Our exhibition workshop needs a walking robot for an indoor show about tree-dwelling animals. It hangs under a natural log and inches along it, and it comes with a stand that holds the log.

1. The log is ours: 1,100 mm long, about 55 mm thick, 1.7 kg, nearly round in the middle and crooked at both ends. It must hang from above, with nothing touching it from below. It may shift 5 mm at most while the robot walks.
2. The robot walks to and fro over at least 200 mm of log, at least 80 mm a step. The walked bark gets no track; only stubs may be trimmed. Outside that length the log may be cut and screwed.
3. Either end's hold alone must carry twice the robot's weight.
4. The robot must stay on the log when power is cut, whatever it is doing.
5. It must be able to lift either end clear for a moment, to take a fresh hold.
6. Stand, log and robot fit in 1.4 x 0.75 m of floor and 1.35 m of height, leads on the floor excepted, and weigh no more than 10 kg.
7. Drives run from our 6 V, 30 A bench supply, and the controller from 5 V USB. Both stand outside the frame.
8. An attendant can stop all motion by hand. The stop latches, and a 100 N push on it must not slide or tip the stand.
9. Duty is five minutes in each hour, six hours a day for six weeks, in a dry gallery.
10. One technician can take the robot off while the log stays hung.
11. We build one this year. Bought parts and material should stay under 1,200 euros.
12. Our prototype workshop makes it. There is no money for moulds or dies, and one person assembles it with hand tools.

**Design reasoning**

## What the log and the show ask

The robot must hold a rough, slightly uneven cylinder, slide along it, and never depend on power to stay up. My mass budget is two claws at 210 g, two arms at 260 g, two side links at 135 g and a middle link with electronics at 245 g: 1.46 kg. Twice that weight is 29 N on one hold.

The hardest case for the drives is one claw holding while the other is clear. About 1.25 kg then hangs beyond the holding wrist.

## Choosing the gait, the hold and the drives

| Choice | Taken | Alternative | Why it loses |
|---|---|---|---|
| Body joints | six pitch joints: wrists, elbows, knees | two wrists on one rigid body | the span between the claws is fixed, so neither can slide 80 mm while the other holds, and every step would lift a claw clear |
| Hold | fixed hook above, driven jaw below | two driven jaws | with the power off, nothing but gear friction would keep the robot on the log |
| Drives | hobby servos | industrial smart actuators | at a few hundred euros each, six would use up the budget |
| Log support | four splayed wires | two plumb wires | a step moves the robot's mass about 54 mm; a freely swinging log could recoil 54 x 1.46 / 3.2 = 25 mm |

With six joints, the wrists stand 275 mm apart drawn in and 383 mm stretched, so a step is 108 mm. One jaw eases and its hook slides while the other claw holds. Then they change roles.

## A hook that carries and a jaw that grips

Each hook has four 2.5 mm ABS fingers. It rests on two 6 mm acetal runners, which stand 1 mm proud of its teeth, so it slides on acetal and the teeth bite only when it is pushed aside. The runners sit about 25° either side of the log's crest when the robot hangs plumb.

The lip reaches about 41° past the crest. To slip off, the hook must rise 27.3 - 28.35 x cos 41° = 5.9 mm, jaw open or shut. Under 29 N its most bent section, 13.7 mm deep in four fingers, sees 29 x 30 / 313 = 2.8 MPa.

The jaw eases 14° for a step and opens 35° for removal.

## Torque from wrist to knee

All eight servos share one case size, so cradles and horns are common. I use three strengths, and take a third of stall as lasting torque.

| Joint | Drawn in | Straight out | Stall | Lasting |
|---|---|---|---|---|
| Wrist | 1.8 N m | 4.1 | 5.4 | 1.8 |
| Elbow | 1.6 | 2.6 | 3.9 | 1.3 |
| Knee | 1.3 | 1.9 | 3.9 | 1.3 |
| Grip | 1.2 | beyond stall | 2.0 | 0.7 |

These are estimates with one claw clear. For the wrist, 1.25 kg x 9.81 x 0.15 m = 1.8 N m drawn in, and 0.335 m gives 4.1 straight out. Even drawn in, the wrist needs more than the elbow servo's lasting 1.3, so it gets the stronger type.

The grip is the limit. The jaw takes the wrist's moment over 52 mm: 1.8 / 0.052 = 35 N, at about 35 mm from its pivot, is 1.2 N m. At full stride it comes to its stall. A claw is therefore lifted only briefly and with the body drawn in. In the normal gait both hooks bear, and at a friction of 0.3 the knees need an estimated 0.5 N m.

Each joint has the servo's horn on one side and a flanged 3 x 8 x 4 bearing on the other, so the servo's output does not carry the fork or jaw alone.

## Links, arms and their making

The wrist stands 102.5 mm behind the log's axis, clear of hook and jaw. The arm's beam brings the elbow back to 29 mm, nearer under the log.

Forks, cradles and angles are 2 mm sheet. The knee angle is the one to check in bending: at the 3.9 N m stall its row of nut holes sees 3,900 / 25.1 = 155 MPa, against about 190 at yield. Turning the angle over makes the right link from the same pieces; the links are then 72 and 92 mm between axes.

For one robot, each process must work straight from a drawing.

| Pieces | Material | Process | What it asks of the shape |
|---|---|---|---|
| Forks, cradles, angles, brackets | aluminium 5052-H32 | laser, press brake | 2 mm inside radius; fork seats reamed in line |
| Carrier plate | aluminium 5052-H32 | laser | flat; stud holes drilled |
| Hook and jaw fingers | ABS | laser | flat outlines, stacked on M3 ties |
| Spacers, runners | acetal | turned from rod | 6 mm diameter |
| Arms, feet, claw mounts | PETG | filament printing | arms and feet hollow, in cells narrow enough to bridge; mounts solid |
| Power board | FR4 | etched, soldered | two layers |
| Posts and rails | aluminium 6063-T6 | sawn, drilled, tapped | stock 20 mm slotted profile |
| Hanger plates | steel DC01 | laser, zinc | flat |

Servos, bearings, controller, breadboard, plugs, wire rope and stop station are bought.

## Hanging the log in its frame

Two wires leave each hanger and lean against each other, both across and along the log. The front pair goes to the front top rail. The rear pair goes to two cross rails, placed where those wires need them. Crimped stops rest in the profile's slots.

## Power, leads and the stop

Stalled current is 2 x 2.2 + 4 x 3.5 + 2 x 5 = 28.4 A, within the 30 A supply. The power board gives each servo its own resettable fuse, and servo current stays off the breadboard, which carries only pulses and ground. Two 2.5 mm² wires and the USB lead cross the floor with slack for the whole travel. Servo leads hang in loops past the joints; seven continue on extensions.

A level push would slide the stand, 8.9 kg with log and robot, at about 8.9 x 9.81 x 0.25 = 22 N. The button therefore faces up, on the front top rail, 50 mm from the right post's centre.

## Building it and taking it off

The workshop sets the clinch parts and the fingers' headed inserts with a small press, and the printed arms' inserts with a hot iron. Then it hands the pieces over, and one person assembles them with hand tools.

1. Build the middle link, then add the side links, arms and hooks. Ear bolts stay slack until the fork is on both horn and bearing, so the fork lines up the servo.
2. Plug in the leads.
3. Lay the log into the hooks on the bench and fit the jaws.
4. Hang log and robot together in the finished frame.

For service, both jaws open 35° and the robot lifts off the hung log.

## Check against the brief

| Need | Verdict |
|---|---|
| 1. Log hung, shift under 5 mm | hung from above: met; shift missed as drawn. Swing is to be tested, estimate under 2 mm, but the log may roll up to 7°, which moves the bark at its crooked right end by about 60 x 0.122 = 7 mm. A further wire must hold the roll |
| 2. 200 mm walk, 80 mm step | met on geometry: 605 mm between hanger plates less 340 over the claws leaves 265, a little less at the wire tails; step 108, so two make 216. The gait has one step each way so far and needs the second. No track is fitted. Grip on real bark to be tested |
| 3. Twice the weight on one hold | hook met by calculation: 2.8 MPa at 29 N, or about 8 with a notch factor of 3 at the teeth's roots, against about 40 at yield for ABS; the whole claw to be tested with a hung weight |
| 4. Stays on without power | met with both hooks bearing: 5.9 mm rise needed; a power cut during a lift is to be tested |
| 5. Lift either end | drawn in: to be tested, with an estimated 1.8 / 0.052 x 0.035 = 1.2 of the grip's 2.0 N m. At full stride the grip comes to its stall, so the body must be drawn in before every lift. The gait only opens each jaw in turn; the moves that raise a hook aren't in it yet. The pitch joints raise a hook off the bark but cannot carry it sideways off the log |
| 6. Size and mass | size met: about 1.27 x 0.68 x 1.21 m; mass estimated at 8.9 kg, to be weighed |
| 7. Supplies | met: 28.4 A at worst; USB feeds the controller only |
| 8. Stop | met by layout: latching, and the push goes down into the frame, so nothing slides it. At the button's edge, 10 mm outside the floor rail, 100 N tips with 1 N m against 8.9 x 9.81 x 0.27 = 24 |
| 9. Duty | to be tested: about 86 steps an hour, two to a seven-second cycle, 21,600 in all if open every day |
| 10. Removal | met on geometry: the open jaw leaves about 70 mm below the lip for the 55 mm log |
| 11. Cost | not costed: a priced parts list must be set against the 1,200 euros before release; hobby servos, stock profile and flat laser-cut parts serve it |
| 12. Workshop | no moulds or dies: met. Hand tools: met. The clinch parts need a small press and the printed arms' inserts a hot iron, so the workshop sets both before it hands the pieces over for assembly |

These weak spots stay open. On one claw the wrists have no lasting torque to spare, and the elbows, at 1.6 N m, are above their 1.3, as are the grips, at 1.2, above their 0.7, so a lift must be short; how long the servos bear it has to be measured. Rough bark at a friction of 0.8 would bring the knees to about 1.15 of their 1.3 N m. The robot creeps downhill by under 1 mm a cycle and has no position switch, so every twentieth cycle it must home gently against the left hanger, a move still to be written.

design.py (build123d, millimetres) builds the pieces and their assembly, and ends with product, the parts list, where each made piece names the folder of its shop programs. Its other words: bodies: what moves as one, the first standing still; joins: how the copies of a body hold; joints: a tree, each at 0 in the pose drawn; cables: drawn only; order: each copy with the way it comes from, and how far; show: about six seconds of the product at work; yearly: how many are made in a year; spec: the ratings, loads, sizes and flows of such a product; drives: what moves each axis; tools: tool points with their payload. Part 1 of 3:

FILE: design.py
"""Branch-hanging robot: eight hobby servos and two claws inch along a log that hangs in a profile frame."""
from collections import defaultdict, namedtuple
from math import asin, cos, degrees, radians, sin

from build123d import *


# ---------------------------------------------------------------- sizes
# Fasteners and sheet
M3, M3_CLOSE, M3_CLEAR, M4, M4_CLEAR = 3, 3.2, 3.4, 4, 4.5
CLINCH_HOLE, INSERT_D, INSERT_L, SINK_D = 4.2, 4, 6, 6.8
SHEET, BEND_R, LEAD_IN = 2, 2, 0.3

# Standard hobby servo with a 25-tooth spline and a 20 mm disc horn. Heights run along its output, from the middle of the fork.
SERVO_L, SERVO_W, SERVO_OUT = 40, 20, 10
SERVO_BOTTOM, SHELL_FROM, SHELL_TO, SERVO_DECK, SERVO_TOP = -19.5, -13.5, 6.5, 17.5, 21
EAR_L, EAR_W, EAR_Z, EAR_T, EAR_PITCH = 54.5, 19, 8, 2.5, (49, 10)
SPLINE_D, SPLINE_ROOT, SPLINE_TEETH, SPLINE_TOP = 5.9, 5.4, 25, 24.5
HORN_D, HORN_T, HORN_CIRCLE = 20, 2.5, 14
GROMMET_Z, GROMMET_OUT = -16.5, 2
# Three types are sold in that case. At 6 V: kg cm and A stalled, the gear ratio, degrees a second
ServoType = namedtuple("ServoType", "piece sold_as kg_cm amps ratio speed fuse")
GRIP_TYPE = ServoType("Servo", "hobby servo DS3218 class", 20, 2.2, 275, 375, 2.5)
BODY_TYPE = ServoType("Body servo", "hobby servo DS3240 class", 40, 3.5, 373, 275, 4)
WRIST_TYPE = ServoType("Wrist servo", "brushless hobby servo in an all-aluminium standard case", 55, 5, 390, 240, 5)
SERVO_TYPES = {"grip": GRIP_TYPE, "wrist": WRIST_TYPE, "elbow": BODY_TYPE, "knee": BODY_TYPE}
CHANNELS = ["left grip", "left knee", "left wrist", "left elbow", "right elbow", "right wrist", "right grip", "right knee"]
VOLTS, SUPPLY_AMPS = 6, 30

# Idler: flanged ball bearing F693ZZ. It goes in from outside, onto a boss that is pressed into the cradle or finger, and its outer ring floats in the cheek
BEARING_D, BEARING_W, FLANGE_D, FLANGE_T, RING_D = 8, 4, 9.5, 0.9, 4.8
SEAT_D = BEARING_D + 0.03
IDLER_BOSS, IDLER_INSERT = 3, 3.7  # lengths: a self-clinching standoff in sheet, the shank of a headed insert in a finger

# Forks, cradles and knee angles
CHEEK, FORK_W, FORK_L = 26, 25, 50  # CHEEK: half the inside width, and the horn's face
FORK_HOLES, MIDDLE_FORK_HOLES = [(17, 0), (33, 0)], [(33, -8.5), (33, 8.5)]
LINK_BOLTS = (36, 12)
BACK = CHEEK - 1.5  # outer face of what carries the idler; a fork clears its boss by 0.5
CRADLE_L, CRADLE_H, CRADLE_DROP, TAB_GAP, CRADLE_BOLTS, CRADLE_BOLT_Z = 56, 13.5, 10.5, 40.4, 48, -8
ANGLE_W, ANGLE_TIP_W = 46, 26
WRIST_FORK_L, CHEEK_WINDOW, CHEEK_WINDOW_X, BASE_WINDOW = 46, (22, 13), 25, (24, 13)
EAR_NUT, LOCK_NUT = (7, 3.2), (5.5, 2.4, 4)  # across flats, and heights
KNEE_CENTRE = FORK_L + SHEET + BEND_R + CRADLE_L / 2
LINK_STANDOFF = 40
LEFT_LINK, RIGHT_LINK = KNEE_CENTRE - SERVO_OUT, KNEE_CENTRE + SERVO_OUT
MIDDLE_LINK = 2 * FORK_L + SHEET + LINK_STANDOFF

# Arm: y from the chain's middle plane, z from the elbow axis
ARM_W, POST_Y, ARM_TOP, PLATE_T, MOUNT_T, PILOT = 28, (55, 81), 127, 4, 5, 1
BEAM_Z, NOSE_Y, NOSE_R, SLOT_Y = (30, 43), -8, 18, (17, 23)
FOOT_Y, MOUNT_Y, PLATE_L = -22, 100, 58
ARM_SCREW_PITCH, FOOT_SCREW_Y, MOUNT_SCREW_Y = 14, (5, 68), (62, 74)
WALL, WEB = 1.5, 1  # the prints are hollow, in cells that the printer can bridge
ARM_LENGTH = ARM_TOP + MOUNT_T + CRADLE_H

# Claw: y and z from the log's axis
CHAIN_Y, WRIST_Y, WRIST_Z = 29, 102.5, -17
GRIP = (45, -32)
FINGER_T, LOBE_R, TOOTH_H, TOOTH_STEP, BITE_R = 2.5, 20, 1.5, 10, 27.35
HOOK_TIP, HOOK_BACK, HOOK_HEEL = [(-44, 22.5), (-42, 30)], [(-2, 47), (50, 26), (72, 6)], -30
HOOK_TEETH, JAW_TEETH = (150, 0), (-110, -50)
# A hook bears on two acetal runners, one each side of the crest. Its teeth stand off the bark until it is pushed aside
HOOK_R, RUNNER_ANGLES = BITE_R + 1, (85, 135)
RUNNER_D, RUNNER_NECK, RUNNER_TIP, RUNNER_L, RUNNER_NOSE, RUNNER_PLAY, RUNNER_FLOAT = 6, 5, 2, 58, 4, 0.2, 0.6
HOOK_TIES, JAW_TIES = [(-4, 35), (40, 18), (64, 4)], [(20, -31), (-22, -30)]
JAW_TIP, JAW_BACK, JAW_ROOT = [(-23, -22), (-37, -6), (-46, -3), (-51, -8)], [(-32, -39), (14, -46)], (58, -21, -49)
INNER_X = CHEEK - EAR_Z - EAR_T - 5  # inner fingers' inside faces: the servo's ears bear on one of them
BRACKET_Y, BRACKET_INNER, BRACKET_SLOT, BRACKET_NOTCH = (72, 126), 1.5, 4.4, (24, 15)  # the top flange of a claw bracket
BRACKET_LEG = [(BRACKET_Y[1], 20), (81, 20), (69, -1), (60, -1), (35, 14), (35, 23), (BRACKET_Y[0], 23)]
SPACER_D, SPACER_CHAMFER, TAPE_T = 6, 0.2, 0.2
SPACERS = {"Short spacer": BACK - 2 * FINGER_T - INNER_X, "Jaw spacer": CHEEK - FINGER_T - INNER_X, "Middle spacer": 2 * INNER_X}

# Electronics on the middle link: x from the left knee
PITCH, PIN, SOCKET, MOUTH = 2.54, 0.64, 0.6, 1  # a socket's spring contact, behind its mouth, grips the pin
BREADBOARD, BREADBOARD_AT = (82, 55, 9), (-57.5, 38)
CARRIER_Y, CARRIER_TOP, GUSSET_Y, CARRIER_HOLES, STUDS = (-82, 24), 46, -8, [(-36, -7.5), (-70, -7.5)], [(-46, 40), (-74, 40)]
SHELF_Y, SHELF_Z, WEB_X, WEB_BOTTOM, WEB_STEP, WEB_PATTERN = (-86, -38), 28, 70, -26, (-60, -17), (-73, 0)
TIE, TIE_AT = (2.5, 1), ((FORK_L + SHEET + WEB_X) / 2, -44)  # the cable tie that holds the supply wires to the shelf
PCB_T, BOARD_GAP, UNO_GAP, STANDOFF_THREAD = 1.6, 3, 10, 6
UNO, UNO_AT = (68.6, 53.3), (-86, 55)  # Uno outline; board x runs down from its USB end, board y away from the viewer
UNO_HOLES = [(14, 2.5), (66, 7.6), (66, 35.6), (15.2, 50.8)]
UNO_STRIPS = {"power": (8, 36.8, 2.5), "analog": (6, 57.2, 2.5), "low": (8, 54.6, 50.8), "high": (10, 30.2, 50.8)}
STRIP_H, HEADER_H, PLUG_L = 8.5, 2.5, 14
POWER_X, POWER_Y, POWER_CORNER, POWER_STEP = (1, 81), (-2, 55), 10, (71, 35)
POWER_BOLTS = [(38, 7.6), (38, 40)]
SERVOS, SERVO_HEADER, SIGNAL_HEADER, INLET = len(CHANNELS), (75.5, 21.5), (6, 37), [(12, 14), (19.2, 14)]
PATCH_ROW, PATCH_COLUMNS, PIN_L = 5.5, (5.5, 4.5), 6  # in pitches from the middle: the middle one of nine patched rows; the patch lead's and the jumpers' columns
USB_B, USB_A = ((8, 7.26, 9), (15, 13, 15)), ((12, 4.5, 12), (16, 8, 26))  # USB B and USB A, a nose and a grip each
USB_SOCKET, USB_HOST = (17, 9, 30), (560, -400)  # the extension lead's USB A socket, and where its plug lies on the floor
POWER_PLUG, POWER_NOSE, POLE_PITCH, POWER_GRIP = (15.6, 8.1, 16), (13.6, 6.1, 7.5), 7.2, 8  # XT60
CORE, JUMPER, PATCH_LEAD, USB_LEAD, SUPPLY_WIRE, INLET_HOLE = 1.2, 1.5, 3, 4, 3.6, 3  # diameters
PATCHED_PINS = [("analog", 0), ("low", 5), ("low", 4), ("low", 3), ("low", 2), ("low", 1), ("low", 0), ("high", 9), ("high", 3)]  # A0, D2 to D8 and ground
# Where each lead's coupling hangs, within the servo's own 300 mm: the link that it goes with, its place, the way to its servo
COUPLINGS = {"left grip": ("middle link", (-104, 66, -300), (-0.96, 0, 0.28), (0, 0, 1)), "left knee": ("middle link", (-100, 75, -301), (-0.96, 0, 0.28), (0, 0, 1)),
             "left elbow": ("middle link", (-61, 66, -297), (-0.99, 0, -0.12), (0, 1, 0)), "right elbow": ("middle link", (-52, 20, -292), (0.86, 0, -0.5), (0, 1, 0)),
             "left wrist": ("left link", (-76, 101, -218), (-0.42, 0.18, 0.89), (0, 1, 0)), "right wrist": ("right link", (98, 76, -246), (0.6, 0.2, 0.77), (0, 1, 0)),
             "right grip": ("right link", (90, 68, -276), (0.75, 0.45, 0.5), (0, 1, 0))}

# Log and stand
LOG_R, LOG_Z, LOG_FALL, LOG_STRAIGHT = 27.3, 700, 2.2, (-195, 255)
LOG_LEFT = [(-525, 0, -5.5, 26.3), (-475, -1, -7, 27.3), (-410, -2, -7, 27.2), (-340, -3, -6, 27.3), (-280, -3, -5.5, 27.2), (-235, -2, -3.5, 27.1)]  # x, y, z, radius
LOG_RIGHT = [(320, -3, 2, 26.8), (400, 3, 3, 27), (470, 13, -2, 27.7), (525, 22, -7, 29.5), (575, 29, -10, 29)]
KNOTS = [(-18, 180, 4), (150, 140, 6), (-155, 135, 4)]  # x, angle, radius
HANGERS = [(-335, -3, -6), (318, -3, 2)]  # the log's centre at each
HANGER, HANGER_SCREWS, SEAT, LOG_SCREW = (48, 18, 1.5), 32, 26, (3.5, 16)
SEAT_TILT = {-1: 25, 1: 15}  # front and rear
WIRE_D, LOOP_W, ANCHOR_Y, LOOP_TOP, SLEEVE_L = 2, 9, -15, 12, 10
# At each hanger the two wires lean against each other along the log, and their lines cross plumb with the centre of mass
WIRES = [(0, -1, (-247, -260), 30, (24, 4, 17)), (0, 1, (-366, 80), 30, (-28, 72, 20)), (1, -1, (359, -260), 14, (-20, 7, 57)), (1, 1, (292, 264), 14, (30, -10, -2))]  # hanger, side, top, loop's length, tail
PROFILE, SLOT_W, LIP, SLOT_ROOM, SLOT_DEPTH, CORE_D = 20, 6.2, 1.8, 11, 6.1, 4.2  # 20 x 20 slot 6 profile
LONG_RAIL, CROSS_RAIL, POST_L, RAIL_THREAD = 1260, 610, 1090, (5, 14)  # the frame's top
FRAME_X, FRAME_Y, FRAME_H = (LONG_RAIL - PROFILE) / 2, (CROSS_RAIL + PROFILE) / 2, POST_L + 2 * PROFILE
POST_X, NEAR_POST_X = FRAME_X - PROFILE, -530  # the near left post stands in from its corner
FRAME_AT, WIRE_HOLE, PILOT_D, CAP_T, PEG_L = (20, 55), 2.5, 2.5, 3, 6
# The stop button's box lies on the front top rail, so that a push goes down the right post. The fuse hangs in its inlet
STOP_BOX, STOP_X, STOP_LUG, STOP_SCREWS, GLAND, GLAND_PITCH, MUSHROOM, FUSE_HOLDER = (70, 70, 50), 550, (18, 3), 86, (16, 18), 40, (40, 14, 30), (24, 12, 34)
SLOT_NUT, GLAND_BEND = (10, 3.2, 12), 30

ROLL, LEFT_CLAW_X, ARM_LEAN, LEFT_LINK_FALL, MIDDLE_FALL = -17, -163, 8.5, 64, 2.5
TRAVEL, REACH_LEAN, REACH_FALL = (-146, 139), 20, 32
JAW_SLIP, JAW_OPEN = 14, 35  # at the first the teeth are 4.6 off the bark and the log is still shut in; at the second the claw can be lifted off


def right_link_fall(left_fall):
    """The right link's slope that brings both hooks to the log."""
    return degrees(asin((LEFT_LINK * sin(radians(left_fall)) + MIDDLE_LINK * sin(radians(MIDDLE_FALL))) / RIGHT_LINK))


RIGHT_LINK_FALL = right_link_fall(LEFT_LINK_FALL)

BASE = (Align.CENTER, Align.CENTER, Align.MIN)
HANG = (Align.CENTER, Align.CENTER, Align.MAX)
CORNER = (Align.MIN, Align.MIN)


def polar(r, angle):
    return r * cos(radians(angle)), r * sin(radians(angle))


def grid(a, b):
    return [(i * a / 2, j * b / 2) for i in (-1, 1) for j in (-1, 1)]


HORN_HOLES = [polar(HORN_CIRCLE / 2, a) for a in (0, 90, 180, 270)]
EAR_HOLES = grid(*EAR_PITCH)


def strip(points):
    """The section of a bent sheet whose middle line runs through points."""
    with BuildSketch() as section:
        with BuildLine():
            FilletPolyline(*points, radius=BEND_R + SHEET / 2)
        trace(line_width=SHEET)
    return section.sketch


def horn_pattern(centre=BEARING_D):
    """The horn's four screw holes round a centre hole."""
    with BuildSketch() as holes:
        Circle(centre / 2)
        with Locations(*HORN_HOLES):
            Circle(M3_CLOSE / 2)
    return holes.sketch


# ---------------------------------------------------------------- sheet-metal links
HALF = SHEET / 2
ANGLE_L, BRACKET_Z = SHEET + BEND_R + CRADLE_L + 1, WRIST_Z + WRIST_FORK_L
CRADLE_SECTION = [(-CRADLE_DROP, EAR_Z - HALF), (CRADLE_H - HALF, EAR_Z - HALF), (CRADLE_H - HALF, HALF - BACK), (-CRADLE_DROP, HALF - BACK)]
ANGLE_SECTION = [(HALF, -FORK_W / 2), (HALF, CRADLE_H + HALF), (ANGLE_L, CRADLE_H + HALF)]
CLAW_SECTION = [(BACK + HALF, min(z for _, z in BRACKET_LEG)), (BACK + HALF, BRACKET_Z + HALF), (BRACKET_INNER, BRACKET_Z + HALF)]
SHELF_SECTION = [(FORK_L + SHEET + HALF, CARRIER_TOP), (FORK_L + SHEET + HALF, SHELF_Z - HALF), (WEB_X - HALF, SHELF_Z - HALF), (WEB_X - HALF, WEB_BOTTOM)]


def fork_section(length):
    return [(-FORK_W / 2, CHEEK + HALF), (length - HALF, CHEEK + HALF), (length - HALF, -CHEEK - HALF), (-FORK_W / 2, -CHEEK - HALF)]


def seat_edges(part):
    """The edges of a piece's bearing seats."""
    return part.edges().filter_by(GeomType.CIRCLE).filter_by(lambda edge: abs(edge.radius - SEAT_D / 2) < 0.001)


def plain_fork(length):
    """Pivot on Y at the origin, base toward +X. Either cheek takes the horn or the idler bearing."""
    with BuildPart() as fork:
        extrude(strip(fork_section(length)), FORK_W / 2, both=True)
        with BuildSketch(Plane.XZ):
            Circle(FORK_W / 2)
            Rectangle(length, FORK_W, align=(Align.MIN, Align.CENTER))
            add(horn_pattern(SEAT_D), mode=Mode.SUBTRACT)
        extrude(amount=CHEEK + SHEET, both=True, mode=Mode.INTERSECT)
        mouths = seat_edges(fork).group_by(Axis.Y)
        chamfer(mouths[0] + mouths[-1], LEAD_IN)
    return fork.part


def make_fork(cheek_holes=FORK_HOLES):
    with BuildPart() as fork:
        add(plain_fork(FORK_L))
        with BuildSketch(Plane.XZ):
            with Locations(*cheek_holes):
                Circle(M3_CLOSE / 2)
        extrude(amount=CHEEK + SHEET, both=True, mode=Mode.SUBTRACT)
        with BuildSketch(Plane.YZ.offset(FORK_L)):
            add(horn_pattern())
            with Locations(*grid(*LINK_BOLTS)):
                Circle(M3_CLEAR / 2)
        extrude(amount=-SHEET, mode=Mode.SUBTRACT)
    return fork.part


def make_wrist_fork():
    """Stands over the wrist's servo, on horn and idler, and carries the claw on its base"""
    with BuildPart() as fork:
        add(plain_fork(WRIST_FORK_L))
        with BuildSketch(Plane.XZ):
            with Locations((CHEEK_WINDOW_X, 0)):
                SlotOverall(*CHEEK_WINDOW)
        extrude(amount=CHEEK + SHEET, both=True, mode=Mode.SUBTRACT)
        with BuildSketch(Plane.YZ.offset(WRIST_FORK_L)):
            SlotOverall(*BASE_WINDOW)
            with Locations(*grid(*LINK_BOLTS)):
                Circle(CLINCH_HOLE / 2)
        extrude(amount=-SHEET, mode=Mode.SUBTRACT)
    return fork.part


def make_middle_fork():
    return make_fork(MIDDLE_FORK_HOLES)


def make_cradle():
    """Holds a servo either way round: base on +Y, two tabs for the ears, a back plate for the idler."""
    bend = SHEET + BEND_R
    with BuildPart() as cradle:
        extrude(Plane.YZ * strip(CRADLE_SECTION), CRADLE_L / 2, both=True)
        with Locations((0, 0, EAR_Z - bend)):
            Box(TAB_GAP, 2 * CRADLE_H, bend, align=BASE, mode=Mode.SUBTRACT)
        with Locations(*[(s * (SERVO_L + CRADLE_L) / 4, 0, -BACK) for s in (-1, 1)]):
            Box((CRADLE_L - SERVO_L) / 2, 2 * CRADLE_H, bend, align=BASE, mode=Mode.SUBTRACT)
        fillet(cradle.edges().filter_by(Axis.Z).group_by(Axis.Y)[0], 2)
        with BuildSketch(Plane.XY.offset(EAR_Z)):
            with Locations(*EAR_HOLES):
                Circle(M4_CLEAR / 2)
        extrude(amount=-SHEET, mode=Mode.SUBTRACT)
        with BuildSketch(Plane.XY.offset(-BACK)):
            with Locations((-SERVO_OUT, 0), (SERVO_OUT, 0)):
                add(horn_pattern(CLINCH_HOLE))
        extrude(amount=SHEET, mode=Mode.SUBTRACT)
        with BuildSketch(Plane.XZ.offset(-CRADLE_H)):
            with Locations((-CRADLE_BOLTS / 2, CRADLE_BOLT_Z), (CRADLE_BOLTS / 2, CRADLE_BOLT_Z)):
                Circle(M3_CLEAR / 2)
            with Locations((0, CRADLE_BOLT_Z)):
                add(horn_pattern())
        extrude(amount=SHEET, mode=Mode.SUBTRACT)
    return cradle.part


ANGLE_HOLES = [(KNEE_CENTRE - FORK_L + x, y) for x, y in grid(CRADLE_BOLTS, -2 * CRADLE_BOLT_Z)]
ANGLE_TAPER, ANGLE_WINDOW = 12, (30, 12)


def make_knee_angle():
    """Joins a fork's base (at x = 0) to the base of the knee's cradle"""
    with BuildPart() as angle:
        extrude(Plane.XZ * strip(ANGLE_SECTION), ANGLE_W / 2, both=True)
        with BuildSketch():
            Polygon((0, -ANGLE_W / 2), (ANGLE_TAPER, -ANGLE_W / 2), (ANGLE_L, -ANGLE_TIP_W / 2), (ANGLE_L, ANGLE_TIP_W / 2), (ANGLE_TAPER, ANGLE_W / 2), (0, ANGLE_W / 2), align=None)
            with Locations(*ANGLE_HOLES):
                Circle(M3_CLEAR / 2, mode=Mode.SUBTRACT)
            with Locations((KNEE_CENTRE - FORK_L, 0)):
                SlotOverall(*ANGLE_WINDOW, mode=Mode.SUBTRACT)
        extrude(amount=FORK_W, both=True, mode=Mode.INTERSECT)
        with BuildSketch(Plane.YZ):
            Circle(BEARING_D / 2)
            with Locations(*grid(*LINK_BOLTS)):
                Circle(CLINCH_HOLE / 2)
        extrude(amount=SHEET, mode=Mode.SUBTRACT)
    return angle.part


BRACKET_BOLTS = [(x, WRIST_Y + y) for y, x in grid(*LINK_BOLTS)]


def make_claw_bracket():
    """Lies on the hook's two rear ties, outside its fingers, and on the wrist fork's base. Its slots take up the hook's width"""
    (front, rear), (notch_w, notch_depth) = BRACKET_Y, BRACKET_NOTCH
    with BuildPart() as bracket:
        extrude(Plane.XZ * strip(CLAW_SECTION), rear, dir=(0, 1, 0))
        with BuildSketch(Plane.YZ) as side:
            Polygon(*[*BRACKET_LEG, (front, BRACKET_Z + SHEET), (rear, BRACKET_Z + SHEET)][::-1], align=None)
            fillet(near(side.sketch_local, *BRACKET_LEG), 3)
            with Locations(*HOOK_TIES[1:]):
                Circle(M3_CLOSE / 2, mode=Mode.SUBTRACT)
        extrude(amount=BACK + SHEET, mode=Mode.INTERSECT)
        with BuildSketch(Plane.XY.offset(BRACKET_Z)):
            with Locations(*[(x, y) for x, y in BRACKET_BOLTS if x > 0]):
                SlotOverall(BRACKET_SLOT, M3_CLEAR)
            with Locations((BRACKET_INNER, WRIST_Y)):
                RectangleRounded(2 * notch_depth, notch_w, 6)
        extrude(amount=SHEET, mode=Mode.SUBTRACT)
    return bracket.part


def make_mirrored_claw_bracket():
    with BuildPart() as bracket:
        add(mirror(make_claw_bracket(), Plane.YZ, mode=Mode.PRIVATE))
    return bracket.part


def make_carrier_plate():
    """Clamped behind the middle fork."""
    near, far = CARRIER_Y
    step = BREADBOARD_AT[0] + BREADBOARD[1] / 2 - 2
    with BuildPart() as plate:
        with BuildSketch() as outline:
            Polygon((near, -FORK_W / 2), (far, -FORK_W / 2), (far, FORK_W / 2), (GUSSET_Y, FORK_W / 2), (step, CARRIER_TOP), (near, CARRIER_TOP), align=None)
            fillet(outline.vertices(), 3)
            Circle(BEARING_D / 2, mode=Mode.SUBTRACT)
            with Locations(*grid(*LINK_BOLTS), *CARRIER_HOLES):
                Circle(M3_CLEAR / 2, mode=Mode.SUBTRACT)
            with Locations(*STUDS):
                Circle(M3 / 2, mode=Mode.SUBTRACT)
        extrude(amount=SHEET)
    return plate.part


def on_link(x, y):
    """A point of the boards as y and z on the middle link."""
    return UNO_AT[0] + y, UNO_AT[1] - x


WEB_HOLES = [on_link(*p) for p in UNO_HOLES[1:3] + POWER_BOLTS]
TIE_LOOP = (SUPPLY_WIRE + 0.1, SHEET + 2 * SUPPLY_WIRE + 0.1)


def make_board_bracket():
    """A Z that stands the boards off the carrier plate, on four self-clinching standoffs."""
    near, far = SHELF_Y
    with BuildPart() as bracket:
        extrude(Plane.XZ.offset(-far) * strip(SHELF_SECTION), far - near, dir=(0, -1, 0))
        with BuildSketch(Plane.YZ.offset(FORK_L)):
            Polygon((near, WEB_STEP[1]), (near + 9, WEB_BOTTOM), (WEB_STEP[0], WEB_BOTTOM), WEB_STEP, (far, WEB_STEP[1]), (far, CARRIER_TOP), (near, CARRIER_TOP), align=None)
            with Locations(*STUDS):
                Circle(M3_CLEAR / 2, mode=Mode.SUBTRACT)
            with Locations(*WEB_HOLES):
                Circle(CLINCH_HOLE / 2, mode=Mode.SUBTRACT)
            with Locations(WEB_PATTERN):
                add(horn_pattern(), mode=Mode.SUBTRACT)
        extrude(amount=WEB_X - FORK_L, mode=Mode.INTERSECT)
        with Locations((*TIE_AT, SHELF_Z)), GridLocations(TIE_LOOP[0] + TIE[1], 0, 2, 1):
            Cylinder(M3 / 2, SHEET, align=HANG, mode=Mode.SUBTRACT)
    return bracket.part


# ---------------------------------------------------------------- claw fingers: sketch x is the claw's y, sketch y its z
def teeth(first, last, tips):
    """A saw edge round the log, from one angle to the other, with its tips on that radius."""
    count = round(abs(last - first) / TOOTH_STEP)
    step = (last - first) / count
    points = []
    for k in range(count + 1):
        points += [polar(tips, first + step * (k - 0.1)), polar(tips, first + step * (k + 0.1)), polar(tips + TOOTH_H, first + step * (k + 0.5))]
    return points[:-1]


def near(sketch, *points):
    """The corners of a sketch that lie at these points."""
    return [sketch.vertices().sort_by_distance((*p, 0))[0] for p in points]


RUNNERS = [polar(BITE_R + RUNNER_D / 2, angle) for angle in RUNNER_ANGLES]


def hook_outline(lobe, runner=RUNNER_D):
    """The fixed upper jaw, with a keyhole for each runner. With a lobe it goes round the grip axis; without, it straddles the servo."""
    rear, half = HOOK_BACK[-1][0], SERVO_W / 2 + 1.5
    front = GRIP[0] - LOBE_R + 4
    belly = [(GRIP[0], HOOK_HEEL), (front, HOOK_HEEL)] if lobe else [(GRIP[0] + half, HOOK_HEEL), (GRIP[0] + half, 0), (GRIP[0] - half, 0), (GRIP[0] - half, -4), (HOOK_R + 1, -4)]
    with BuildSketch() as hook:
        Polygon(*[*HOOK_TIP, *HOOK_BACK, (rear, HOOK_HEEL), *belly, *teeth(*HOOK_TEETH, HOOK_R)[::-1]][::-1], align=None)
        fillet(near(hook, *HOOK_TIP, *HOOK_BACK, (rear, HOOK_HEEL)), 3)
        if lobe:
            with Locations(GRIP):
                Circle(lobe)
        with Locations(*HOOK_TIES):
            Circle(M3_CLOSE / 2, mode=Mode.SUBTRACT)
        with Locations(*RUNNERS):
            Circle((runner + RUNNER_PLAY) / 2, mode=Mode.SUBTRACT)
    return hook.sketch


GRIP_SERVO = (GRIP[0], GRIP[1] + SERVO_OUT)


def make_hook_finger():
    """The outer finger on the horn's side; it takes the runners' necks."""
    with BuildPart() as finger:
        extrude(hook_outline(0, RUNNER_NECK), FINGER_T, dir=(0, 0, 1))
    return finger.part


def make_hook_inner_finger():
    with BuildPart() as finger:
        extrude(hook_outline(0), FINGER_T, dir=(0, 0, 1))
    return finger.part


def make_hook_servo_finger():
    """The grip servo's top passes through the window, which locates it, and its ears bolt on"""
    with BuildPart() as finger:
        with BuildSketch():
            add(hook_outline(LOBE_R))
            with Locations(Location(GRIP_SERVO, 90)):
                RectangleRounded(TAB_GAP, TAB_GAP - SERVO_L + SERVO_W, 1, mode=Mode.SUBTRACT)
                with Locations(*EAR_HOLES):
                    Circle(M4_CLEAR / 2, mode=Mode.SUBTRACT)
        extrude(amount=FINGER_T)
    return finger.part


def make_hook_pivot_finger():
    """Carries the jaw's idler on a headed insert"""
    with BuildPart() as finger:
        with BuildSketch():
            add(hook_outline(LOBE_R - 3, RUNNER_NECK))
            with Locations(GRIP):
                Circle(CLINCH_HOLE / 2, mode=Mode.SUBTRACT)
        extrude(amount=FINGER_T)
    return finger.part


RUNNER_SHOULDER = BACK - FINGER_T - RUNNER_FLOAT / 2


def make_runner():
    """Along Z about its middle. Its shoulders lie between the outer fingers, and its noses ride up over the bark's ridges"""
    end = RUNNER_L / 2
    half = [(RUNNER_D / 2, RUNNER_SHOULDER), (RUNNER_NECK / 2, RUNNER_SHOULDER), (RUNNER_NECK / 2, end - RUNNER_NOSE), (RUNNER_TIP / 2, end), (0, end)]
    with BuildPart() as runner:
        with BuildSketch(Plane.XZ):
            Polygon(*half, *[(r, -z) for r, z in half[::-1]], align=None)
        revolve(axis=Axis.Z)
        chamfer(runner.edges().filter_by(GeomType.CIRCLE).group_by(SortBy.RADIUS)[-1], SPACER_CHAMFER)
    return runner.part


def jaw_outline(root):
    """The swinging lower jaw, closed at its rear by the points of root."""
    with BuildSketch() as jaw:
        Polygon(*JAW_TIP, *JAW_BACK, *root, *teeth(*JAW_TEETH, BITE_R)[::-1], align=None)
        fillet(near(jaw, *JAW_TIP[1:], *JAW_BACK), 4)
        fillet(near(jaw, *root), 1.5)
        with Locations(*JAW_TIES):
            Circle(M3_CLOSE / 2, mode=Mode.SUBTRACT)
    return jaw.sketch


def make_jaw_outer_finger():
    """Takes the horn on one side of the claw and the idler bearing on the other."""
    rear, top, bottom = JAW_ROOT
    with BuildPart() as finger:
        with BuildSketch():
            add(jaw_outline([(rear, bottom), (rear, top)]))
            with Locations(GRIP):
                add(horn_pattern(SEAT_D), mode=Mode.SUBTRACT)
        extrude(amount=FINGER_T)
        chamfer(seat_edges(finger).group_by(Axis.Z)[-1], LEAD_IN)
    return finger.part


INNER_ROOT = [(GRIP[0] - LOBE_R - 1, z) for z in (-42, -25)]


def make_jaw_inner_finger():
    """Ends short of the hook's lobe."""
    with BuildPart() as finger:
        extrude(jaw_outline(INNER_ROOT), FINGER_T, dir=(0, 0, 1))
    return finger.part


def make_spacer(length):
    with BuildPart() as spacer:
        Cylinder(SPACER_D / 2, length, align=BASE)
        chamfer(spacer.edges().filter_by(GeomType.CIRCLE), SPACER_CHAMFER)
        Hole(M3_CLOSE / 2)
        chamfer(spacer.edges().filter_by(GeomType.CIRCLE).group_by(SortBy.RADIUS)[0], LEAD_IN)
    return spacer.part


def make_short_spacer():
    return make_spacer(SPACERS["Short spacer"])


def make_jaw_spacer():
    return make_spacer(SPACERS["Jaw spacer"])


def make_middle_spacer():
    return make_spacer(SPACERS["Middle spacer"])


# ---------------------------------------------------------------- printed arm
FOOT_TOP = CRADLE_H + PLATE_T
ARM_SCREW_X = (-ARM_SCREW_PITCH / 2, ARM_SCREW_PITCH / 2)
FOOT_SCREWS = [(x, y, z) for y, z in zip(FOOT_SCREW_Y, (FOOT_TOP, BEAM_Z[0])) for x in ARM_SCREW_X]
MOUNT_SCREWS = [(x, y, ARM_TOP + PILOT) for y in MOUNT_SCREW_Y for x in ARM_SCREW_X]
MOUNT_BOLT_Y = WRIST_Y - CHAIN_Y - CRADLE_BOLT_Z


INSERT_DEPTH = INSERT_L + 2
CELL_Z = (BEAM_Z[0] + INSERT_DEPTH + WALL, ARM_TOP + PILOT - INSERT_DEPTH - WALL)


def make_arm():
    """A post behind the log and a beam that brings the elbow back under it."""
    cell = (POST_Y[1] - POST_Y[0] - 2 * WALL - WEB) / 2
    with BuildPart() as arm:
        with BuildSketch(Plane.YZ) as side:
            Polygon((NOSE_Y, FOOT_TOP), (SLOT_Y[0], FOOT_TOP), (SLOT_Y[0], BEAM_Z[0]), (POST_Y[1], BEAM_Z[0]), (POST_Y[1], ARM_TOP + PILOT),
                    (POST_Y[0], ARM_TOP + PILOT), (POST_Y[0], BEAM_Z[1]), (NOSE_Y, BEAM_Z[1]), align=None)
            fillet(near(side.sketch_local, (NOSE_Y, BEAM_Z[1])), NOSE_R)
            fillet(near(side.sketch_local, (SLOT_Y[0], BEAM_Z[0]), (POST_Y[0], BEAM_Z[1])), 4)
        extrude(amount=ARM_W / 2, both=True)
        chamfer(arm.faces().filter_by(Axis.X).edges(), 0.5)
        with BuildSketch(Plane.YZ):
            with Locations((sum(POST_Y) / 2, sum(CELL_Z) / 2)), GridLocations(cell + WEB, 0, 2, 1):
                Rectangle(cell, CELL_Z[1] - CELL_Z[0])
            with Locations((NOSE_Y + NOSE_R - 2, BEAM_Z[0] + WALL)):
                Rectangle(POST_Y[0] - NOSE_Y - NOSE_R + 2, BEAM_Z[1] - BEAM_Z[0] - 2 * WALL, align=CORNER)
        extrude(amount=ARM_W / 2 - WALL, both=True, mode=Mode.SUBTRACT)
        with Locations(*FOOT_SCREWS):  # heat-set inserts
            Cylinder(INSERT_D / 2, INSERT_DEPTH, align=BASE, mode=Mode.SUBTRACT)
            Cone(INSERT_D / 2 + LEAD_IN, INSERT_D / 2, LEAD_IN, align=BASE, mode=Mode.SUBTRACT)
        with Locations(*MOUNT_SCREWS):
            Cylinder(INSERT_D / 2, INSERT_DEPTH, align=HANG, mode=Mode.SUBTRACT)
            Cone(INSERT_D / 2, INSERT_D / 2 + LEAD_IN, LEAD_IN, align=HANG, mode=Mode.SUBTRACT)
    return arm.part


def make_arm_foot():
    """The plate that the elbow's cradle bolts to, with a heel under the arm's beam."""
    cell, heel_end = (ARM_W - 2 * WALL - 2 * WEB) / 3, FOOT_SCREW_Y[1] - SINK_D / 2 - WALL
    with BuildPart() as foot:
        with BuildSketch(Plane.XY.offset(CRADLE_H)):
            with Locations((0, (FOOT_Y + SLOT_Y[1]) / 2 + 1)):
                RectangleRounded(PLATE_L, SLOT_Y[1] - FOOT_Y + 2, 1.5)
            with Locations((-CRADLE_BOLTS / 2, CRADLE_BOLT_Z), (CRADLE_BOLTS / 2, CRADLE_BOLT_Z)):
                Circle(M3_CLEAR / 2, mode=Mode.SUBTRACT)
        extrude(amount=PLATE_T)
        with Locations((0, (SLOT_Y[1] + POST_Y[1]) / 2, CRADLE_H)):
            Box(ARM_W, POST_Y[1] - SLOT_Y[1], BEAM_Z[0] - CRADLE_H, align=BASE)
        with BuildSketch(Plane.XY.offset(CRADLE_H + WALL)):
            with Locations((0, (SLOT_Y[1] + PLATE_T + heel_end) / 2)), GridLocations(cell + WEB, 0, 3, 1):
                Rectangle(cell, heel_end - SLOT_Y[1] - PLATE_T)
        extrude(amount=BEAM_Z[0] - CRADLE_H - 2 * WALL, mode=Mode.SUBTRACT)
        for x, y, z in FOOT_SCREWS:
            with Locations(Location((x, y, z - PLATE_T), (180, 0, 0))):
                CounterSinkHole(M3_CLEAR / 2, SINK_D / 2, PLATE_T, 90)
                Cylinder(SINK_D / 2, BEAM_Z[0], align=BASE, mode=Mode.SUBTRACT)
    return foot.part


def make_claw_mount():
    """The plate on the post that the wrist's cradle bolts to; a recess locates it."""
    with BuildPart() as mount:
        with BuildSketch(Plane.XY.offset(ARM_TOP)):
            with Locations((0, (POST_Y[0] - 2 + MOUNT_Y) / 2)):
                RectangleRounded(PLATE_L, MOUNT_Y - POST_Y[0] + 2, 1.5)
            with Locations((-CRADLE_BOLTS / 2, MOUNT_BOLT_Y), (CRADLE_BOLTS / 2, MOUNT_BOLT_Y)):
                Circle(M3_CLEAR / 2, mode=Mode.SUBTRACT)
        extrude(amount=MOUNT_T)
        with Locations((0, sum(POST_Y) / 2, ARM_TOP)):
            Box(ARM_W + 0.4, POST_Y[1] - POST_Y[0] + 0.4, PILOT, align=BASE, mode=Mode.SUBTRACT)
        with Locations(*[(x, y, ARM_TOP + MOUNT_T) for x, y, _ in MOUNT_SCREWS]):
            CounterSinkHole(M3_CLEAR / 2, SINK_D / 2, MOUNT_T, 90)
    return mount.part


# ---------------------------------------------------------------- power board
POWER_HOLES = UNO_HOLES + POWER_BOLTS
POWER_OUTLINE = [(POWER_X[0], POWER_Y[0]), (POWER_X[1] - POWER_CORNER, POWER_Y[0]), (POWER_X[1], POWER_Y[0] + POWER_CORNER), (POWER_X[1], POWER_STEP[1]),
                 (POWER_STEP[0], POWER_STEP[1] + POWER_CORNER), (POWER_STEP[0], POWER_Y[1]), (POWER_X[0], POWER_Y[1])]


def make_power_board():
    """Shares out the servos' 6 V through a fuse for each, and carries the controller."""
    with BuildPart() as board:
        with BuildSketch():
            Polygon(*POWER_OUTLINE, align=None)
            with Locations(*POWER_HOLES):
                Circle(M3_CLOSE / 2, mode=Mode.SUBTRACT)
            with Locations(*INLET):
                Circle(INLET_HOLE / 2, mode=Mode.SUBTRACT)
        extrude(amount=PCB_T)
    return board.part


# ---------------------------------------------------------------- stand
def profile_corners():
    """The outline of the slotted profile, one side after the other."""
    half, floor = PROFILE / 2, PROFILE / 2 - SLOT_DEPTH
    under, wide = half - LIP, SLOT_ROOM / 2
    knee = under - 1.6
    side = [(half, half - 1), (half, SLOT_W / 2), (under, SLOT_W / 2), (under, wide), (knee, wide), (floor, wide - knee + floor)]
    side = [(x, -y) for x, y in side] + side[::-1]
    side = side + [(half - 0.3, half - 0.3)]
    return [(x * c - y * s, x * s + y * c) for c, s in ((1, 0), (0, 1), (-1, 0), (0, -1)) for x, y in side]


def profile():
    with BuildSketch() as section:
        Polygon(*profile_corners(), align=None)
        Circle(CORE_D / 2, mode=Mode.SUBTRACT)
    return section.sketch


def make_strut(length, wire_holes=()):
    """Along Z about its middle, with X upright if it lies. Tapped at both ends for screws whose heads sit in the long rails' slots."""
    d, depth = RAIL_THREAD
    with BuildPart() as strut:
        extrude(profile(), length / 2, both=True)
        with Locations((0, 0, (length - depth) / 2), (0, 0, (depth - length) / 2)):
            Cylinder(d / 2, depth, mode=Mode.SUBTRACT)
        for z in wire_holes:
            with Locations((0, 0, z)):
                Cylinder(WIRE_HOLE / 2, PROFILE, rotation=(0, 90, 0), mode=Mode.SUBTRACT)
    return strut.part


POST_KEYS, FLOOR_KEYS = (-POST_X, NEAR_POST_X, POST_X), (-FRAME_X, FRAME_X)
FRONT_HOLES, TOP_KEYS = ([x - FRAME_AT[0] for _, s, (x, _), *_ in WIRES if s == side] for side in (-1, 1))
REAR_HOLES = [y - FRAME_AT[1] for _, side, (_, y), *_ in WIRES if side > 0]


def make_post():
    return make_strut(POST_L)


def make_cross_rail():
    return make_strut(CROSS_RAIL)


def make_left_top_rail():
    """Crosses the frame's top, and carries a rear wire"""
    return make_strut(CROSS_RAIL, REAR_HOLES[:1])


def make_right_top_rail():
    return make_strut(CROSS_RAIL, REAR_HOLES[1:])


def make_long_rail(cross_keys, wire_holes=()):
    """Along Z about its middle, with X upright. Cross holes let a key reach the screws of posts and cross rails."""
    with BuildPart() as rail:
        extrude(profile(), LONG_RAIL / 2, both=True)
        for d, stations, turn in ((CORE_D, POST_KEYS, (0, 90, 0)), (CORE_D, cross_keys, (90, 0, 0)), (WIRE_HOLE, wire_holes, (0, 90, 0))):
            for z in stations:
                with Locations((0, 0, z)):
                    Cylinder(d / 2, PROFILE, rotation=turn, mode=Mode.SUBTRACT)
    return rail.part


def make_floor_rail():
    return make_long_rail(FLOOR_KEYS)


def make_front_top_rail():
    return make_long_rail(TOP_KEYS, FRONT_HOLES)


def make_rear_top_rail():
    return make_long_rail(TOP_KEYS)


def make_end_cap():
    """Covers a rail's sawn end; its ribbed peg is drawn plain"""
    with BuildPart() as cap:
        with BuildSketch():
            RectangleRounded(PROFILE, PROFILE, 1)
        extrude(amount=CAP_T)
        chamfer(cap.faces().sort_by(Axis.Z)[-1].edges(), 0.6)
        Cylinder(CORE_D / 2 + 0.02, PEG_L, align=HANG)
    return cap.part


def make_hanger_plate():
    length, width, thick = HANGER
    with BuildPart() as plate:
        with BuildSketch():
            RectangleRounded(length, width, 2)
            with GridLocations(HANGER_SCREWS, 0, 2, 1):
                Circle(2, mode=Mode.SUBTRACT)
        extrude(amount=thick)
    return plate.part


def seat(hanger, side):
    """A hanger's seat on the log: Z out of the bark, Y up along it."""
    out = (0, side * cos(radians(SEAT_TILT[side])), sin(radians(SEAT_TILT[side])))
    return Plane(HANGERS[hanger], (-side, 0, 0), out).location * Pos(0, 0, SEAT)


SEAT_SCREWS = [(-HANGER_SCREWS / 2, 0, HANGER[2]), (HANGER_SCREWS / 2, 0, HANGER[2]), (0, ANCHOR_Y, 0)]


def make_log():
    """A natural branch along X, crooked at both ends. Its seats and pilot holes are cut by hand; the bark where the claws travel is taken as round"""
    start, end = LOG_STRAIGHT
    with BuildPart() as log:
        for rows in (LOG_LEFT + [(start - 12, -0.5, -0.8, LOG_R), (start, 0, 0, LOG_R)], [(end, 0, 0, LOG_R), (end + 12, -0.3, 0, LOG_R - 0.1)] + LOG_RIGHT):
            loft([Plane.YZ.offset(x) * Pos(y, z) * Face(Wire.make_circle(r)) for x, y, z, r in rows])
        extrude(Plane.YZ.offset(start) * Face(Wire.make_circle(LOG_R)), end - start)
        for x, angle, r in KNOTS:
            with Locations((x, *polar(LOG_R + r - 1.5, angle))):
                Sphere(r, mode=Mode.SUBTRACT)
        for hanger, side, *_ in WIRES:
            with Locations(seat(hanger, side)):
                Box(HANGER[0] + 4, 2 * LOG_R, 5, align=BASE, mode=Mode.SUBTRACT)
                with Locations((0, 0, -WIRE_D)):
                    Box(LOOP_W + WIRE_D + 1, 2 * LOG_R, 5, align=BASE, mode=Mode.SUBTRACT)
                with Locations(*SEAT_SCREWS):
                    Cylinder(PILOT_D / 2, LOG_SCREW[1] + 2, align=HANG, mode=Mode.SUBTRACT)
    return log.part


LOG = Pos(0, 0, LOG_Z) * Rot(0, LOG_FALL, 0)


def at(frame, *point):
    return (frame * Pos(*point)).position


def way(frame, *direction):
    return at(frame, *direction) - frame.position


STRAND = WIRE_D / 2 + 0.1


def wire_top(k, z):
    """On the upright through a wire's hole in its top rail."""
    return Vector(*WIRES[k][2], z)


def sleeve_place(k):
    """Where a wire's loop is crimped, on the straight line from its plate to its rail: Z up the wire, X from one strand to the other."""
    hanger, side, _, loop, _ = WIRES[k]
    plate = LOG * seat(hanger, side)
    low, across = at(plate, 0, LOOP_TOP, -WIRE_D / 2), way(plate, 1, 0, 0)
    up = (wire_top(k, FRAME_H - PROFILE - 4) - low).normalized()
    return Plane(low + up * loop, across - up * across.dot(up), up).location * Pos(-STRAND, 0, 0)


def make_wire(k):
    """Steel rope from a stop on the top rail, round the anchor screw and back through its sleeve."""
    hanger, side, _, _, tail = WIRES[k]
    sleeve, plate = sleeve_place(k), LOG * seat(hanger, side) * Pos(0, 0, -WIRE_D / 2)
    leg, low, free = LOOP_W / 2, ANCHOR_Y - (LOG_SCREW[0] + WIRE_D) / 2, at(sleeve, -STRAND, 0, SLEEVE_L + 5)
    with BuildPart() as wire:
        with BuildLine() as path:
            FilletPolyline(wire_top(k, FRAME_H + 3), wire_top(k, FRAME_H - PROFILE - 4), at(sleeve, STRAND, 0, -2.5), at(plate, leg, LOOP_TOP, 0), at(plate, leg, low, 0),
                           at(plate, -leg, low, 0), at(plate, -leg, LOOP_TOP, 0), at(sleeve, -STRAND, 0, -2.5), free, free + Vector(tail), radius=4)
        with BuildSketch(Plane(wire_top(k, FRAME_H + 3))):
            Circle(WIRE_D / 2)
        sweep(path=path.wire())
    return wire.part


def make_loop_sleeve():
    with BuildPart() as sleeve:
        with BuildSketch():
            SlotOverall(7, 4.5)
            with GridLocations(2 * STRAND, 0, 2, 1):
                Circle(WIRE_D / 2, mode=Mode.SUBTRACT)
        extrude(amount=SLEEVE_L)
    return sleeve.part


# ---------------------------------------------------------------- bought units
def servo_section(z, height):
    """A length of the servo's case, with the output at the origin."""
    with BuildPart() as section:
        with BuildSketch(Plane.XY.offset(z)):
            with Locations((SERVO_OUT, 0)):
                RectangleRounded(SERVO_L, SERVO_W, 1.5)
        extrude(amount=height)
    return section.part


def make_servo_case():
    """The gear cover with its ears."""
    with BuildPart() as case:
        add(servo_section(SHELL_TO, SERVO_DECK - SHELL_TO))
        chamfer(case.faces().sort_by(Axis.Z)[-1].edges(), 0.8)
        with BuildSketch(Plane.XY.offset(EAR_Z)):
            with Locations((SERVO_OUT, 0)):
                RectangleRounded(EAR_L, EAR_W, 2)
                with Locations(*EAR_HOLES):
                    Circle(M4_CLEAR / 2, mode=Mode.SUBTRACT)
        extrude(amount=EAR_T)
        with BuildSketch(Plane.XY.offset(SERVO_DECK)):
            SlotCenterPoint((6, 0), (12, 0), 17)
        extrude(amount=2)
        with Locations((0, 0, SERVO_DECK)):
            Cylinder(6.5, SERVO_TOP - SERVO_DECK, align=BASE)
        with Locations((0, 0, SHELL_TO)):
            Cylinder(8.1, 7, align=BASE, mode=Mode.SUBTRACT)
            Cylinder(3.03, SERVO_TOP - SHELL_TO, align=BASE, mode=Mode.SUBTRACT)
    return case.part


def make_servo_shell():
    return servo_section(SHELL_FROM, SHELL_TO - SHELL_FROM)

def make_servo_cap():
    """The bottom cover, with its four case screws and the lead's grommet."""
    with BuildPart() as cap:
        add(servo_section(SERVO_BOTTOM, SHELL_FROM - SERVO_BOTTOM))
        chamfer(cap.faces().sort_by(Axis.Z)[0].edges(), 0.8)
        with Locations(*[(SERVO_OUT + x, y, SERVO_BOTTOM) for x, y in grid(SERVO_L - 7, SERVO_W - 7)]):
            Cylinder(1.8, 1, align=BASE, mode=Mode.SUBTRACT)
        with Locations((SERVO_OUT - SERVO_L / 2, 0, GROMMET_Z)):
            Box(2 * GROMMET_OUT, 6, 4)
    return cap.part


def spline():
    with BuildSketch() as section:
        Polygon(*[polar((SPLINE_ROOT if k % 2 else SPLINE_D) / 2, 180 * k / SPLINE_TEETH) for k in range(2 * SPLINE_TEETH)], align=None)
    return section.sketch


def make_servo_output():
    with BuildPart() as output:
        with Locations((0, 0, SHELL_TO + 0.05)):
            Cylinder(8, 6.9, align=BASE)
            Cylinder(3, SERVO_TOP + 0.4 - SHELL_TO, align=BASE)
        extrude(Plane.XY.offset(SERVO_TOP) * spline(), SPLINE_TOP - SERVO_TOP)
        with Locations((0, 0, SPLINE_TOP)):
            Cylinder(M3 / 2, 7, align=HANG, mode=Mode.SUBTRACT)
    return output.part


def make_horn():
    with BuildPart() as horn:
        with Locations((0, 0, CHEEK)):
            Cylinder(HORN_D / 2, HORN_T, align=HANG)
            Cylinder(4.5, CHEEK - SERVO_TOP - 0.5, align=HANG)
            Hole(M3_CLOSE / 2)
            with Locations(*HORN_HOLES):
                Hole(M3 / 2)
        extrude(Plane.XY.offset(SERVO_TOP) * spline(), SPLINE_TOP - SERVO_TOP, mode=Mode.SUBTRACT)
    return horn.part


def make_tube(outer, bore, length):
    with BuildPart() as tube:
        Cylinder(outer / 2, length, align=BASE)
        Hole(bore / 2)
    return tube.part


def make_outer_ring():
    """With its flange on z = 0 and both shields."""
    with BuildPart() as ring:
        Cylinder(BEARING_D / 2, BEARING_W, align=BASE)
        Cylinder(FLANGE_D / 2, FLANGE_T, align=BASE)
        Hole(RING_D / 2 + 0.02)
        with Locations((0, 0, 0), (0, 0, BEARING_W)):
            Cylinder(3.4, 0.5, mode=Mode.SUBTRACT)
    return ring.part


def make_screw(d, length, head, high, drive="cross"):
    """Pan and button heads; the head bears on z = 0."""
    with BuildPart() as screw:
        Cylinder(head / 2, high, align=BASE)
        fillet(screw.edges().sort_by(Axis.Z)[-1], high * (0.55 if drive == "cross" else 0.85))
        Cylinder(d / 2, length, align=HANG)
        with BuildSketch(Plane.XY.offset(high)):
            if drive == "cross":
                Rectangle(d, d / 4)
                Rectangle(d / 4, d)
            else:
                RegularPolygon(d / 3, 6, major_radius=False)
        extrude(amount=-high * 0.6, mode=Mode.SUBTRACT)
    return screw.part


def make_countersunk_screw(length):
    with BuildPart() as screw:
        Cone(M3 / 2, 3.36, 1.86, align=HANG)
        Cylinder(M3 / 2, length, align=HANG)
        with BuildSketch():
            RegularPolygon(1, 6, major_radius=False)
        extrude(amount=-1.1, mode=Mode.SUBTRACT)
    return screw.part


def make_hexagon(d, flats, length):
    """Nuts and standoffs."""
    with BuildPart() as nut:
        with BuildSketch():
            RegularPolygon(flats / 2, 6, major_radius=False)
            Circle(d / 2, mode=Mode.SUBTRACT)
        extrude(amount=length)
    return nut.part


def make_stacking_standoff():
    """Tapped at its top, with a threaded end below z = 0."""
    with BuildPart() as standoff:
        add(make_hexagon(M3, 5, UNO_GAP))
        Cylinder(M3 / 2, STANDOFF_THREAD, align=HANG)
        Cylinder(M3 / 2, UNO_GAP - STANDOFF_THREAD, align=BASE)
    return standoff.part


def make_square_nut():
    """The servo's case keeps it from turning."""
    flats, high = EAR_NUT
    with BuildPart() as nut:
        Box(flats, flats, high, align=BASE)
        Hole(M4 / 2)
    return nut.part


def make_lock_nut():
    """M3, with a nylon ring in its collar."""
    flats, body, high = LOCK_NUT
    with BuildPart() as nut:
        add(make_hexagon(M3, flats, body))
        Cylinder(2.6, high, align=BASE)
        fillet(nut.faces().sort_by(Axis.Z)[-1].edges(), 0.4)
        Hole(M3 / 2)
    return nut.part


def make_press_nut(body, shank):
    """Clinch nuts and headed inserts: the body stands on z = 0, the shank goes down into the hole."""
    with BuildPart() as nut:
        Cylinder(3.15, body, align=BASE)
        Cylinder(CLINCH_HOLE / 2, shank, align=HANG)
        Hole(M3 / 2)
    return nut.part


def make_insert():
    with BuildPart() as insert:
        Cylinder(INSERT_D / 2, INSERT_L, align=HANG)
        Hole(M3 / 2)
    return insert.part


def make_stud():
    with BuildPart() as stud:
        Cylinder(M3 / 2, 8, align=BASE)
    return stud.part


def make_breadboard():
    """400 points: 30 rows of ten, and two pairs of rails. Its back is on z = 0."""
    length, width, thick = BREADBOARD
    with BuildPart() as board:
        Box(length, width, thick, align=BASE)
        with Locations((0, 0, thick)):
            Box(length - 4, 2.6, 3, align=HANG, mode=Mode.SUBTRACT)
            with GridLocations(0, 36, 1, 2):
                Box(length, 0.5, 0.5, align=HANG, mode=Mode.SUBTRACT)
        with BuildSketch(Plane.XY.offset(thick)):
            with GridLocations(0, 7 * PITCH, 1, 2):
                with GridLocations(PITCH, PITCH, 30, 5):
                    Rectangle(MOUTH, MOUTH)
            with GridLocations(6 * PITCH, 18 * PITCH, 5, 2):
                with GridLocations(PITCH, PITCH, 5, 2):
                    Rectangle(MOUTH, MOUTH)
        extrude(amount=-1.5, mode=Mode.SUBTRACT)
        with BuildSketch(Plane.XY.offset(thick)):  # only the contacts that are used are drawn
            with Locations(*[(PATCH_ROW * PITCH, column * PITCH) for column in PATCH_COLUMNS]), GridLocations(PITCH, 0, SERVOS + 1, 1):
                Rectangle(SOCKET, SOCKET)
        extrude(amount=-PIN_L - 0.5, mode=Mode.SUBTRACT)
    return board.part


def make_controller():
    length, width = UNO
    with BuildPart() as board:
        with BuildSketch():
            Polygon((0, 0), (66, 0), (66, 2.5), (length, 5.1), (length, 37.9), (66, 40.4), (66, 51.8), (64.5, width), (0, width), align=None)
            with Locations(*UNO_HOLES):
                Circle(M3_CLOSE / 2, mode=Mode.SUBTRACT)
        extrude(amount=PCB_T)
    return board.part


def make_socket_strip(ways):
    """A row of sockets along X, open at the top."""
    with BuildPart() as sockets:
        Box(ways * PITCH - 0.1, PITCH - 0.1, STRIP_H, align=BASE)
        with GridLocations(PITCH, 0, ways, 1), Locations((0, 0, STRIP_H)):
            Box(SOCKET, SOCKET, PIN_L + 0.5, align=HANG, mode=Mode.SUBTRACT)
    return sockets.part


def make_plug(ways, pins):
    """A crimp housing with pins or sockets on z = 0, and two bevelled edges that mark which way round it goes."""
    with BuildPart() as plug:
        Box(ways * PITCH - 0.1, PITCH - 0.1, PLUG_L, align=BASE)
        if ways > 1:
            chamfer(plug.edges().filter_by(Axis.Z).group_by(Axis.Y)[0], 0.5)
        with GridLocations(PITCH, 0, ways, 1):
            if pins:
                Box(PIN, PIN, PIN_L, align=HANG)
            else:
                Box(SOCKET, SOCKET, PIN_L + 0.5, align=BASE, mode=Mode.SUBTRACT)
    return plug.part


def keyed_section(width, thick):
    """The XT60's outline: its square side is plus, and its bevelled side, toward +X, is minus."""
    with BuildSketch() as section:
        Rectangle(width, thick)
        chamfer(section.vertices().group_by(Axis.X)[-1], thick / 3)
    return section.sketch


def make_power_plug():
    """XT60, open at z = 0; its two pins are left out"""
    with BuildPart() as plug:
        extrude(keyed_section(*POWER_PLUG[:2]), POWER_PLUG[2])
        extrude(keyed_section(*POWER_NOSE[:2]), POWER_NOSE[2] + 0.5, mode=Mode.SUBTRACT)
    return plug.part


def make_power_socket():
    """XT60: a nose with the two contacts down from z = 0, and a grip above it."""
    width, thick, length = POWER_NOSE
    with BuildPart() as socket:
        extrude(keyed_section(*POWER_PLUG[:2]), POWER_GRIP)
        extrude(keyed_section(width + 0.04, thick + 0.04), -length)
        with GridLocations(POLE_PITCH, 0, 2, 1):
            Cylinder(1.75, length, align=HANG, mode=Mode.SUBTRACT)
    return socket.part


def make_stop_box():
    """Its back is on z = 0, with a lug at each end and two glands at one."""
    (width, high, deep), (lug_w, lug_t), (gland_d, gland_l) = STOP_BOX, STOP_LUG, GLAND
    with BuildPart() as box:
        with BuildSketch():
            RectangleRounded(width, high, 6)
        extrude(amount=deep)
        chamfer(box.faces().sort_by(Axis.Z)[-1].edges(), 2)
        with BuildSketch():
            SlotCenterToCenter(STOP_SCREWS, lug_w, rotation=90)
            with GridLocations(0, STOP_SCREWS, 1, 2):
                Circle(2.75, mode=Mode.SUBTRACT)
        extrude(amount=lug_t)
        with BuildSketch(Plane.XZ.offset(high / 2)):
            with Locations((0, deep / 2)), GridLocations(GLAND_PITCH, 0, 2, 1):
                RegularPolygon(gland_d / 2, 6, major_radius=False)
                Circle(SUPPLY_WIRE + 0.2, mode=Mode.SUBTRACT)
        extrude(amount=gland_l)
    return box.part


def make_stop_button():
    """The red mushroom on its collar."""
    d, thick, high = MUSHROOM
    with BuildPart() as button:
        with Locations((0, 0, high)):
            Cylinder(d / 2, thick, align=HANG)
        fillet(button.edges().sort_by(Axis.Z)[-1], thick / 2)
        Cylinder(d / 2 - 6, high - thick, align=BASE)
    return button.part


def make_slot_nut():
    """M5, for slot 6. It bears under the lips, on z = 0, and its nose lies between them."""
    width, thick, length = SLOT_NUT
    half = [(SLOT_W / 2 - 0.1, LIP - 0.6), (SLOT_W / 2 - 0.1, 0), (width / 2, 0), (width / 2, 1.5 - thick), (width / 2 - 1.5, -thick)]
    with BuildPart() as nut:
        with BuildSketch(Plane.XZ):
            Polygon(*half, *[(-x, z) for x, z in half[::-1]], align=None)
        extrude(amount=length / 2, both=True)
        Hole(RAIL_THREAD[0] / 2)
    return nut.part


def make_cable_tie():
    """Drawn tight round the two supply wires and the shelf, with its head under the shelf and its tail cut off."""
    (wide, high), (width, thick) = TIE_LOOP, TIE
    with BuildPart() as tie:
        with BuildSketch():
            RectangleRounded(wide + 2 * thick, high + 2 * thick, 0.6 + thick)
            RectangleRounded(wide, high, 0.6, mode=Mode.SUBTRACT)
        extrude(amount=width / 2, both=True)
        with Locations((0, -high / 2, 0)):
            Box(4.5, 3.5, 4.5, align=(Align.CENTER, Align.MAX, Align.CENTER))
    return tie.part


def make_servo_header():
    """Three rows of eight pins: ground, 6 V and pulse."""
    with BuildPart() as header:
        Box(3 * PITCH, SERVOS * PITCH, HEADER_H, align=BASE)
        with GridLocations(PITCH, PITCH, 3, SERVOS):
            Box(PIN, PIN, HEADER_H + PIN_L, align=BASE)
    return header.part


def make_signal_header():
    """Nine right-angle pins that point toward -X."""
    with BuildPart() as header:
        with Locations((-PITCH, 0, 0)):
            Box(PITCH, (SERVOS + 1) * PITCH, PITCH, align=BASE)
        with GridLocations(0, PITCH, 1, SERVOS + 1), Locations((PIN / 2, 0, PITCH / 2)):
            Box(PIN / 2 + 1.5 * PITCH + PIN_L, PIN, PIN, align=(Align.MAX, Align.CENTER, Align.CENTER))
    return header.part


def make_usb_plug(nose, body):
    """A nose down from z = 0 and a moulded grip above it."""
    with BuildPart() as plug:
        Box(*body, align=BASE)
        fillet(plug.edges().filter_by(Axis.Z), 2)
        chamfer(plug.faces().sort_by(Axis.Z)[-1].edges(), 1.5)
        Box(*nose, align=HANG)
    return plug.part


def make_usb_socket():
    """USB A in a moulded grip, open at z = 0. Its springs grip the plug's nose."""
    width, thick, length = USB_A[0]
    with BuildPart() as socket:
        Box(*USB_SOCKET, align=BASE)
        fillet(socket.edges().filter_by(Axis.Z), 2)
        chamfer(socket.faces().sort_by(Axis.Z)[-1].edges(), 1.5)
        Box(width - 0.04, thick - 0.04, length + 0.5, align=BASE, mode=Mode.SUBTRACT)
    return socket.part


def make_tape(corners, radius, outline):
    """Clear tape over the backs of the inner fingers, along the edge that runs through the corners; none goes round the log"""
    with BuildPart() as tape:
        with BuildSketch():
            with BuildLine():
                FilletPolyline(*corners, radius=radius)
            trace(line_width=2 * TAPE_T)
            add(outline, mode=Mode.SUBTRACT)
        extrude(amount=2 * (INNER_X + FINGER_T))
    return tape.part


def between(a, b, share):
    return tuple(p + (q - p) * share for p, q in zip(a, b))


def make_hook_tape():
    return make_tape([between(HOOK_TIP[1], HOOK_BACK[0], 0.3), HOOK_BACK[0], between(*HOOK_BACK[:2], 0.8)], 3, hook_outline(0))


def make_jaw_tape():
    return make_tape([between(JAW_TIP[-1], JAW_BACK[0], 0.2), JAW_BACK[0], between(*JAW_BACK, 0.9)], 4, jaw_outline(INNER_ROOT))
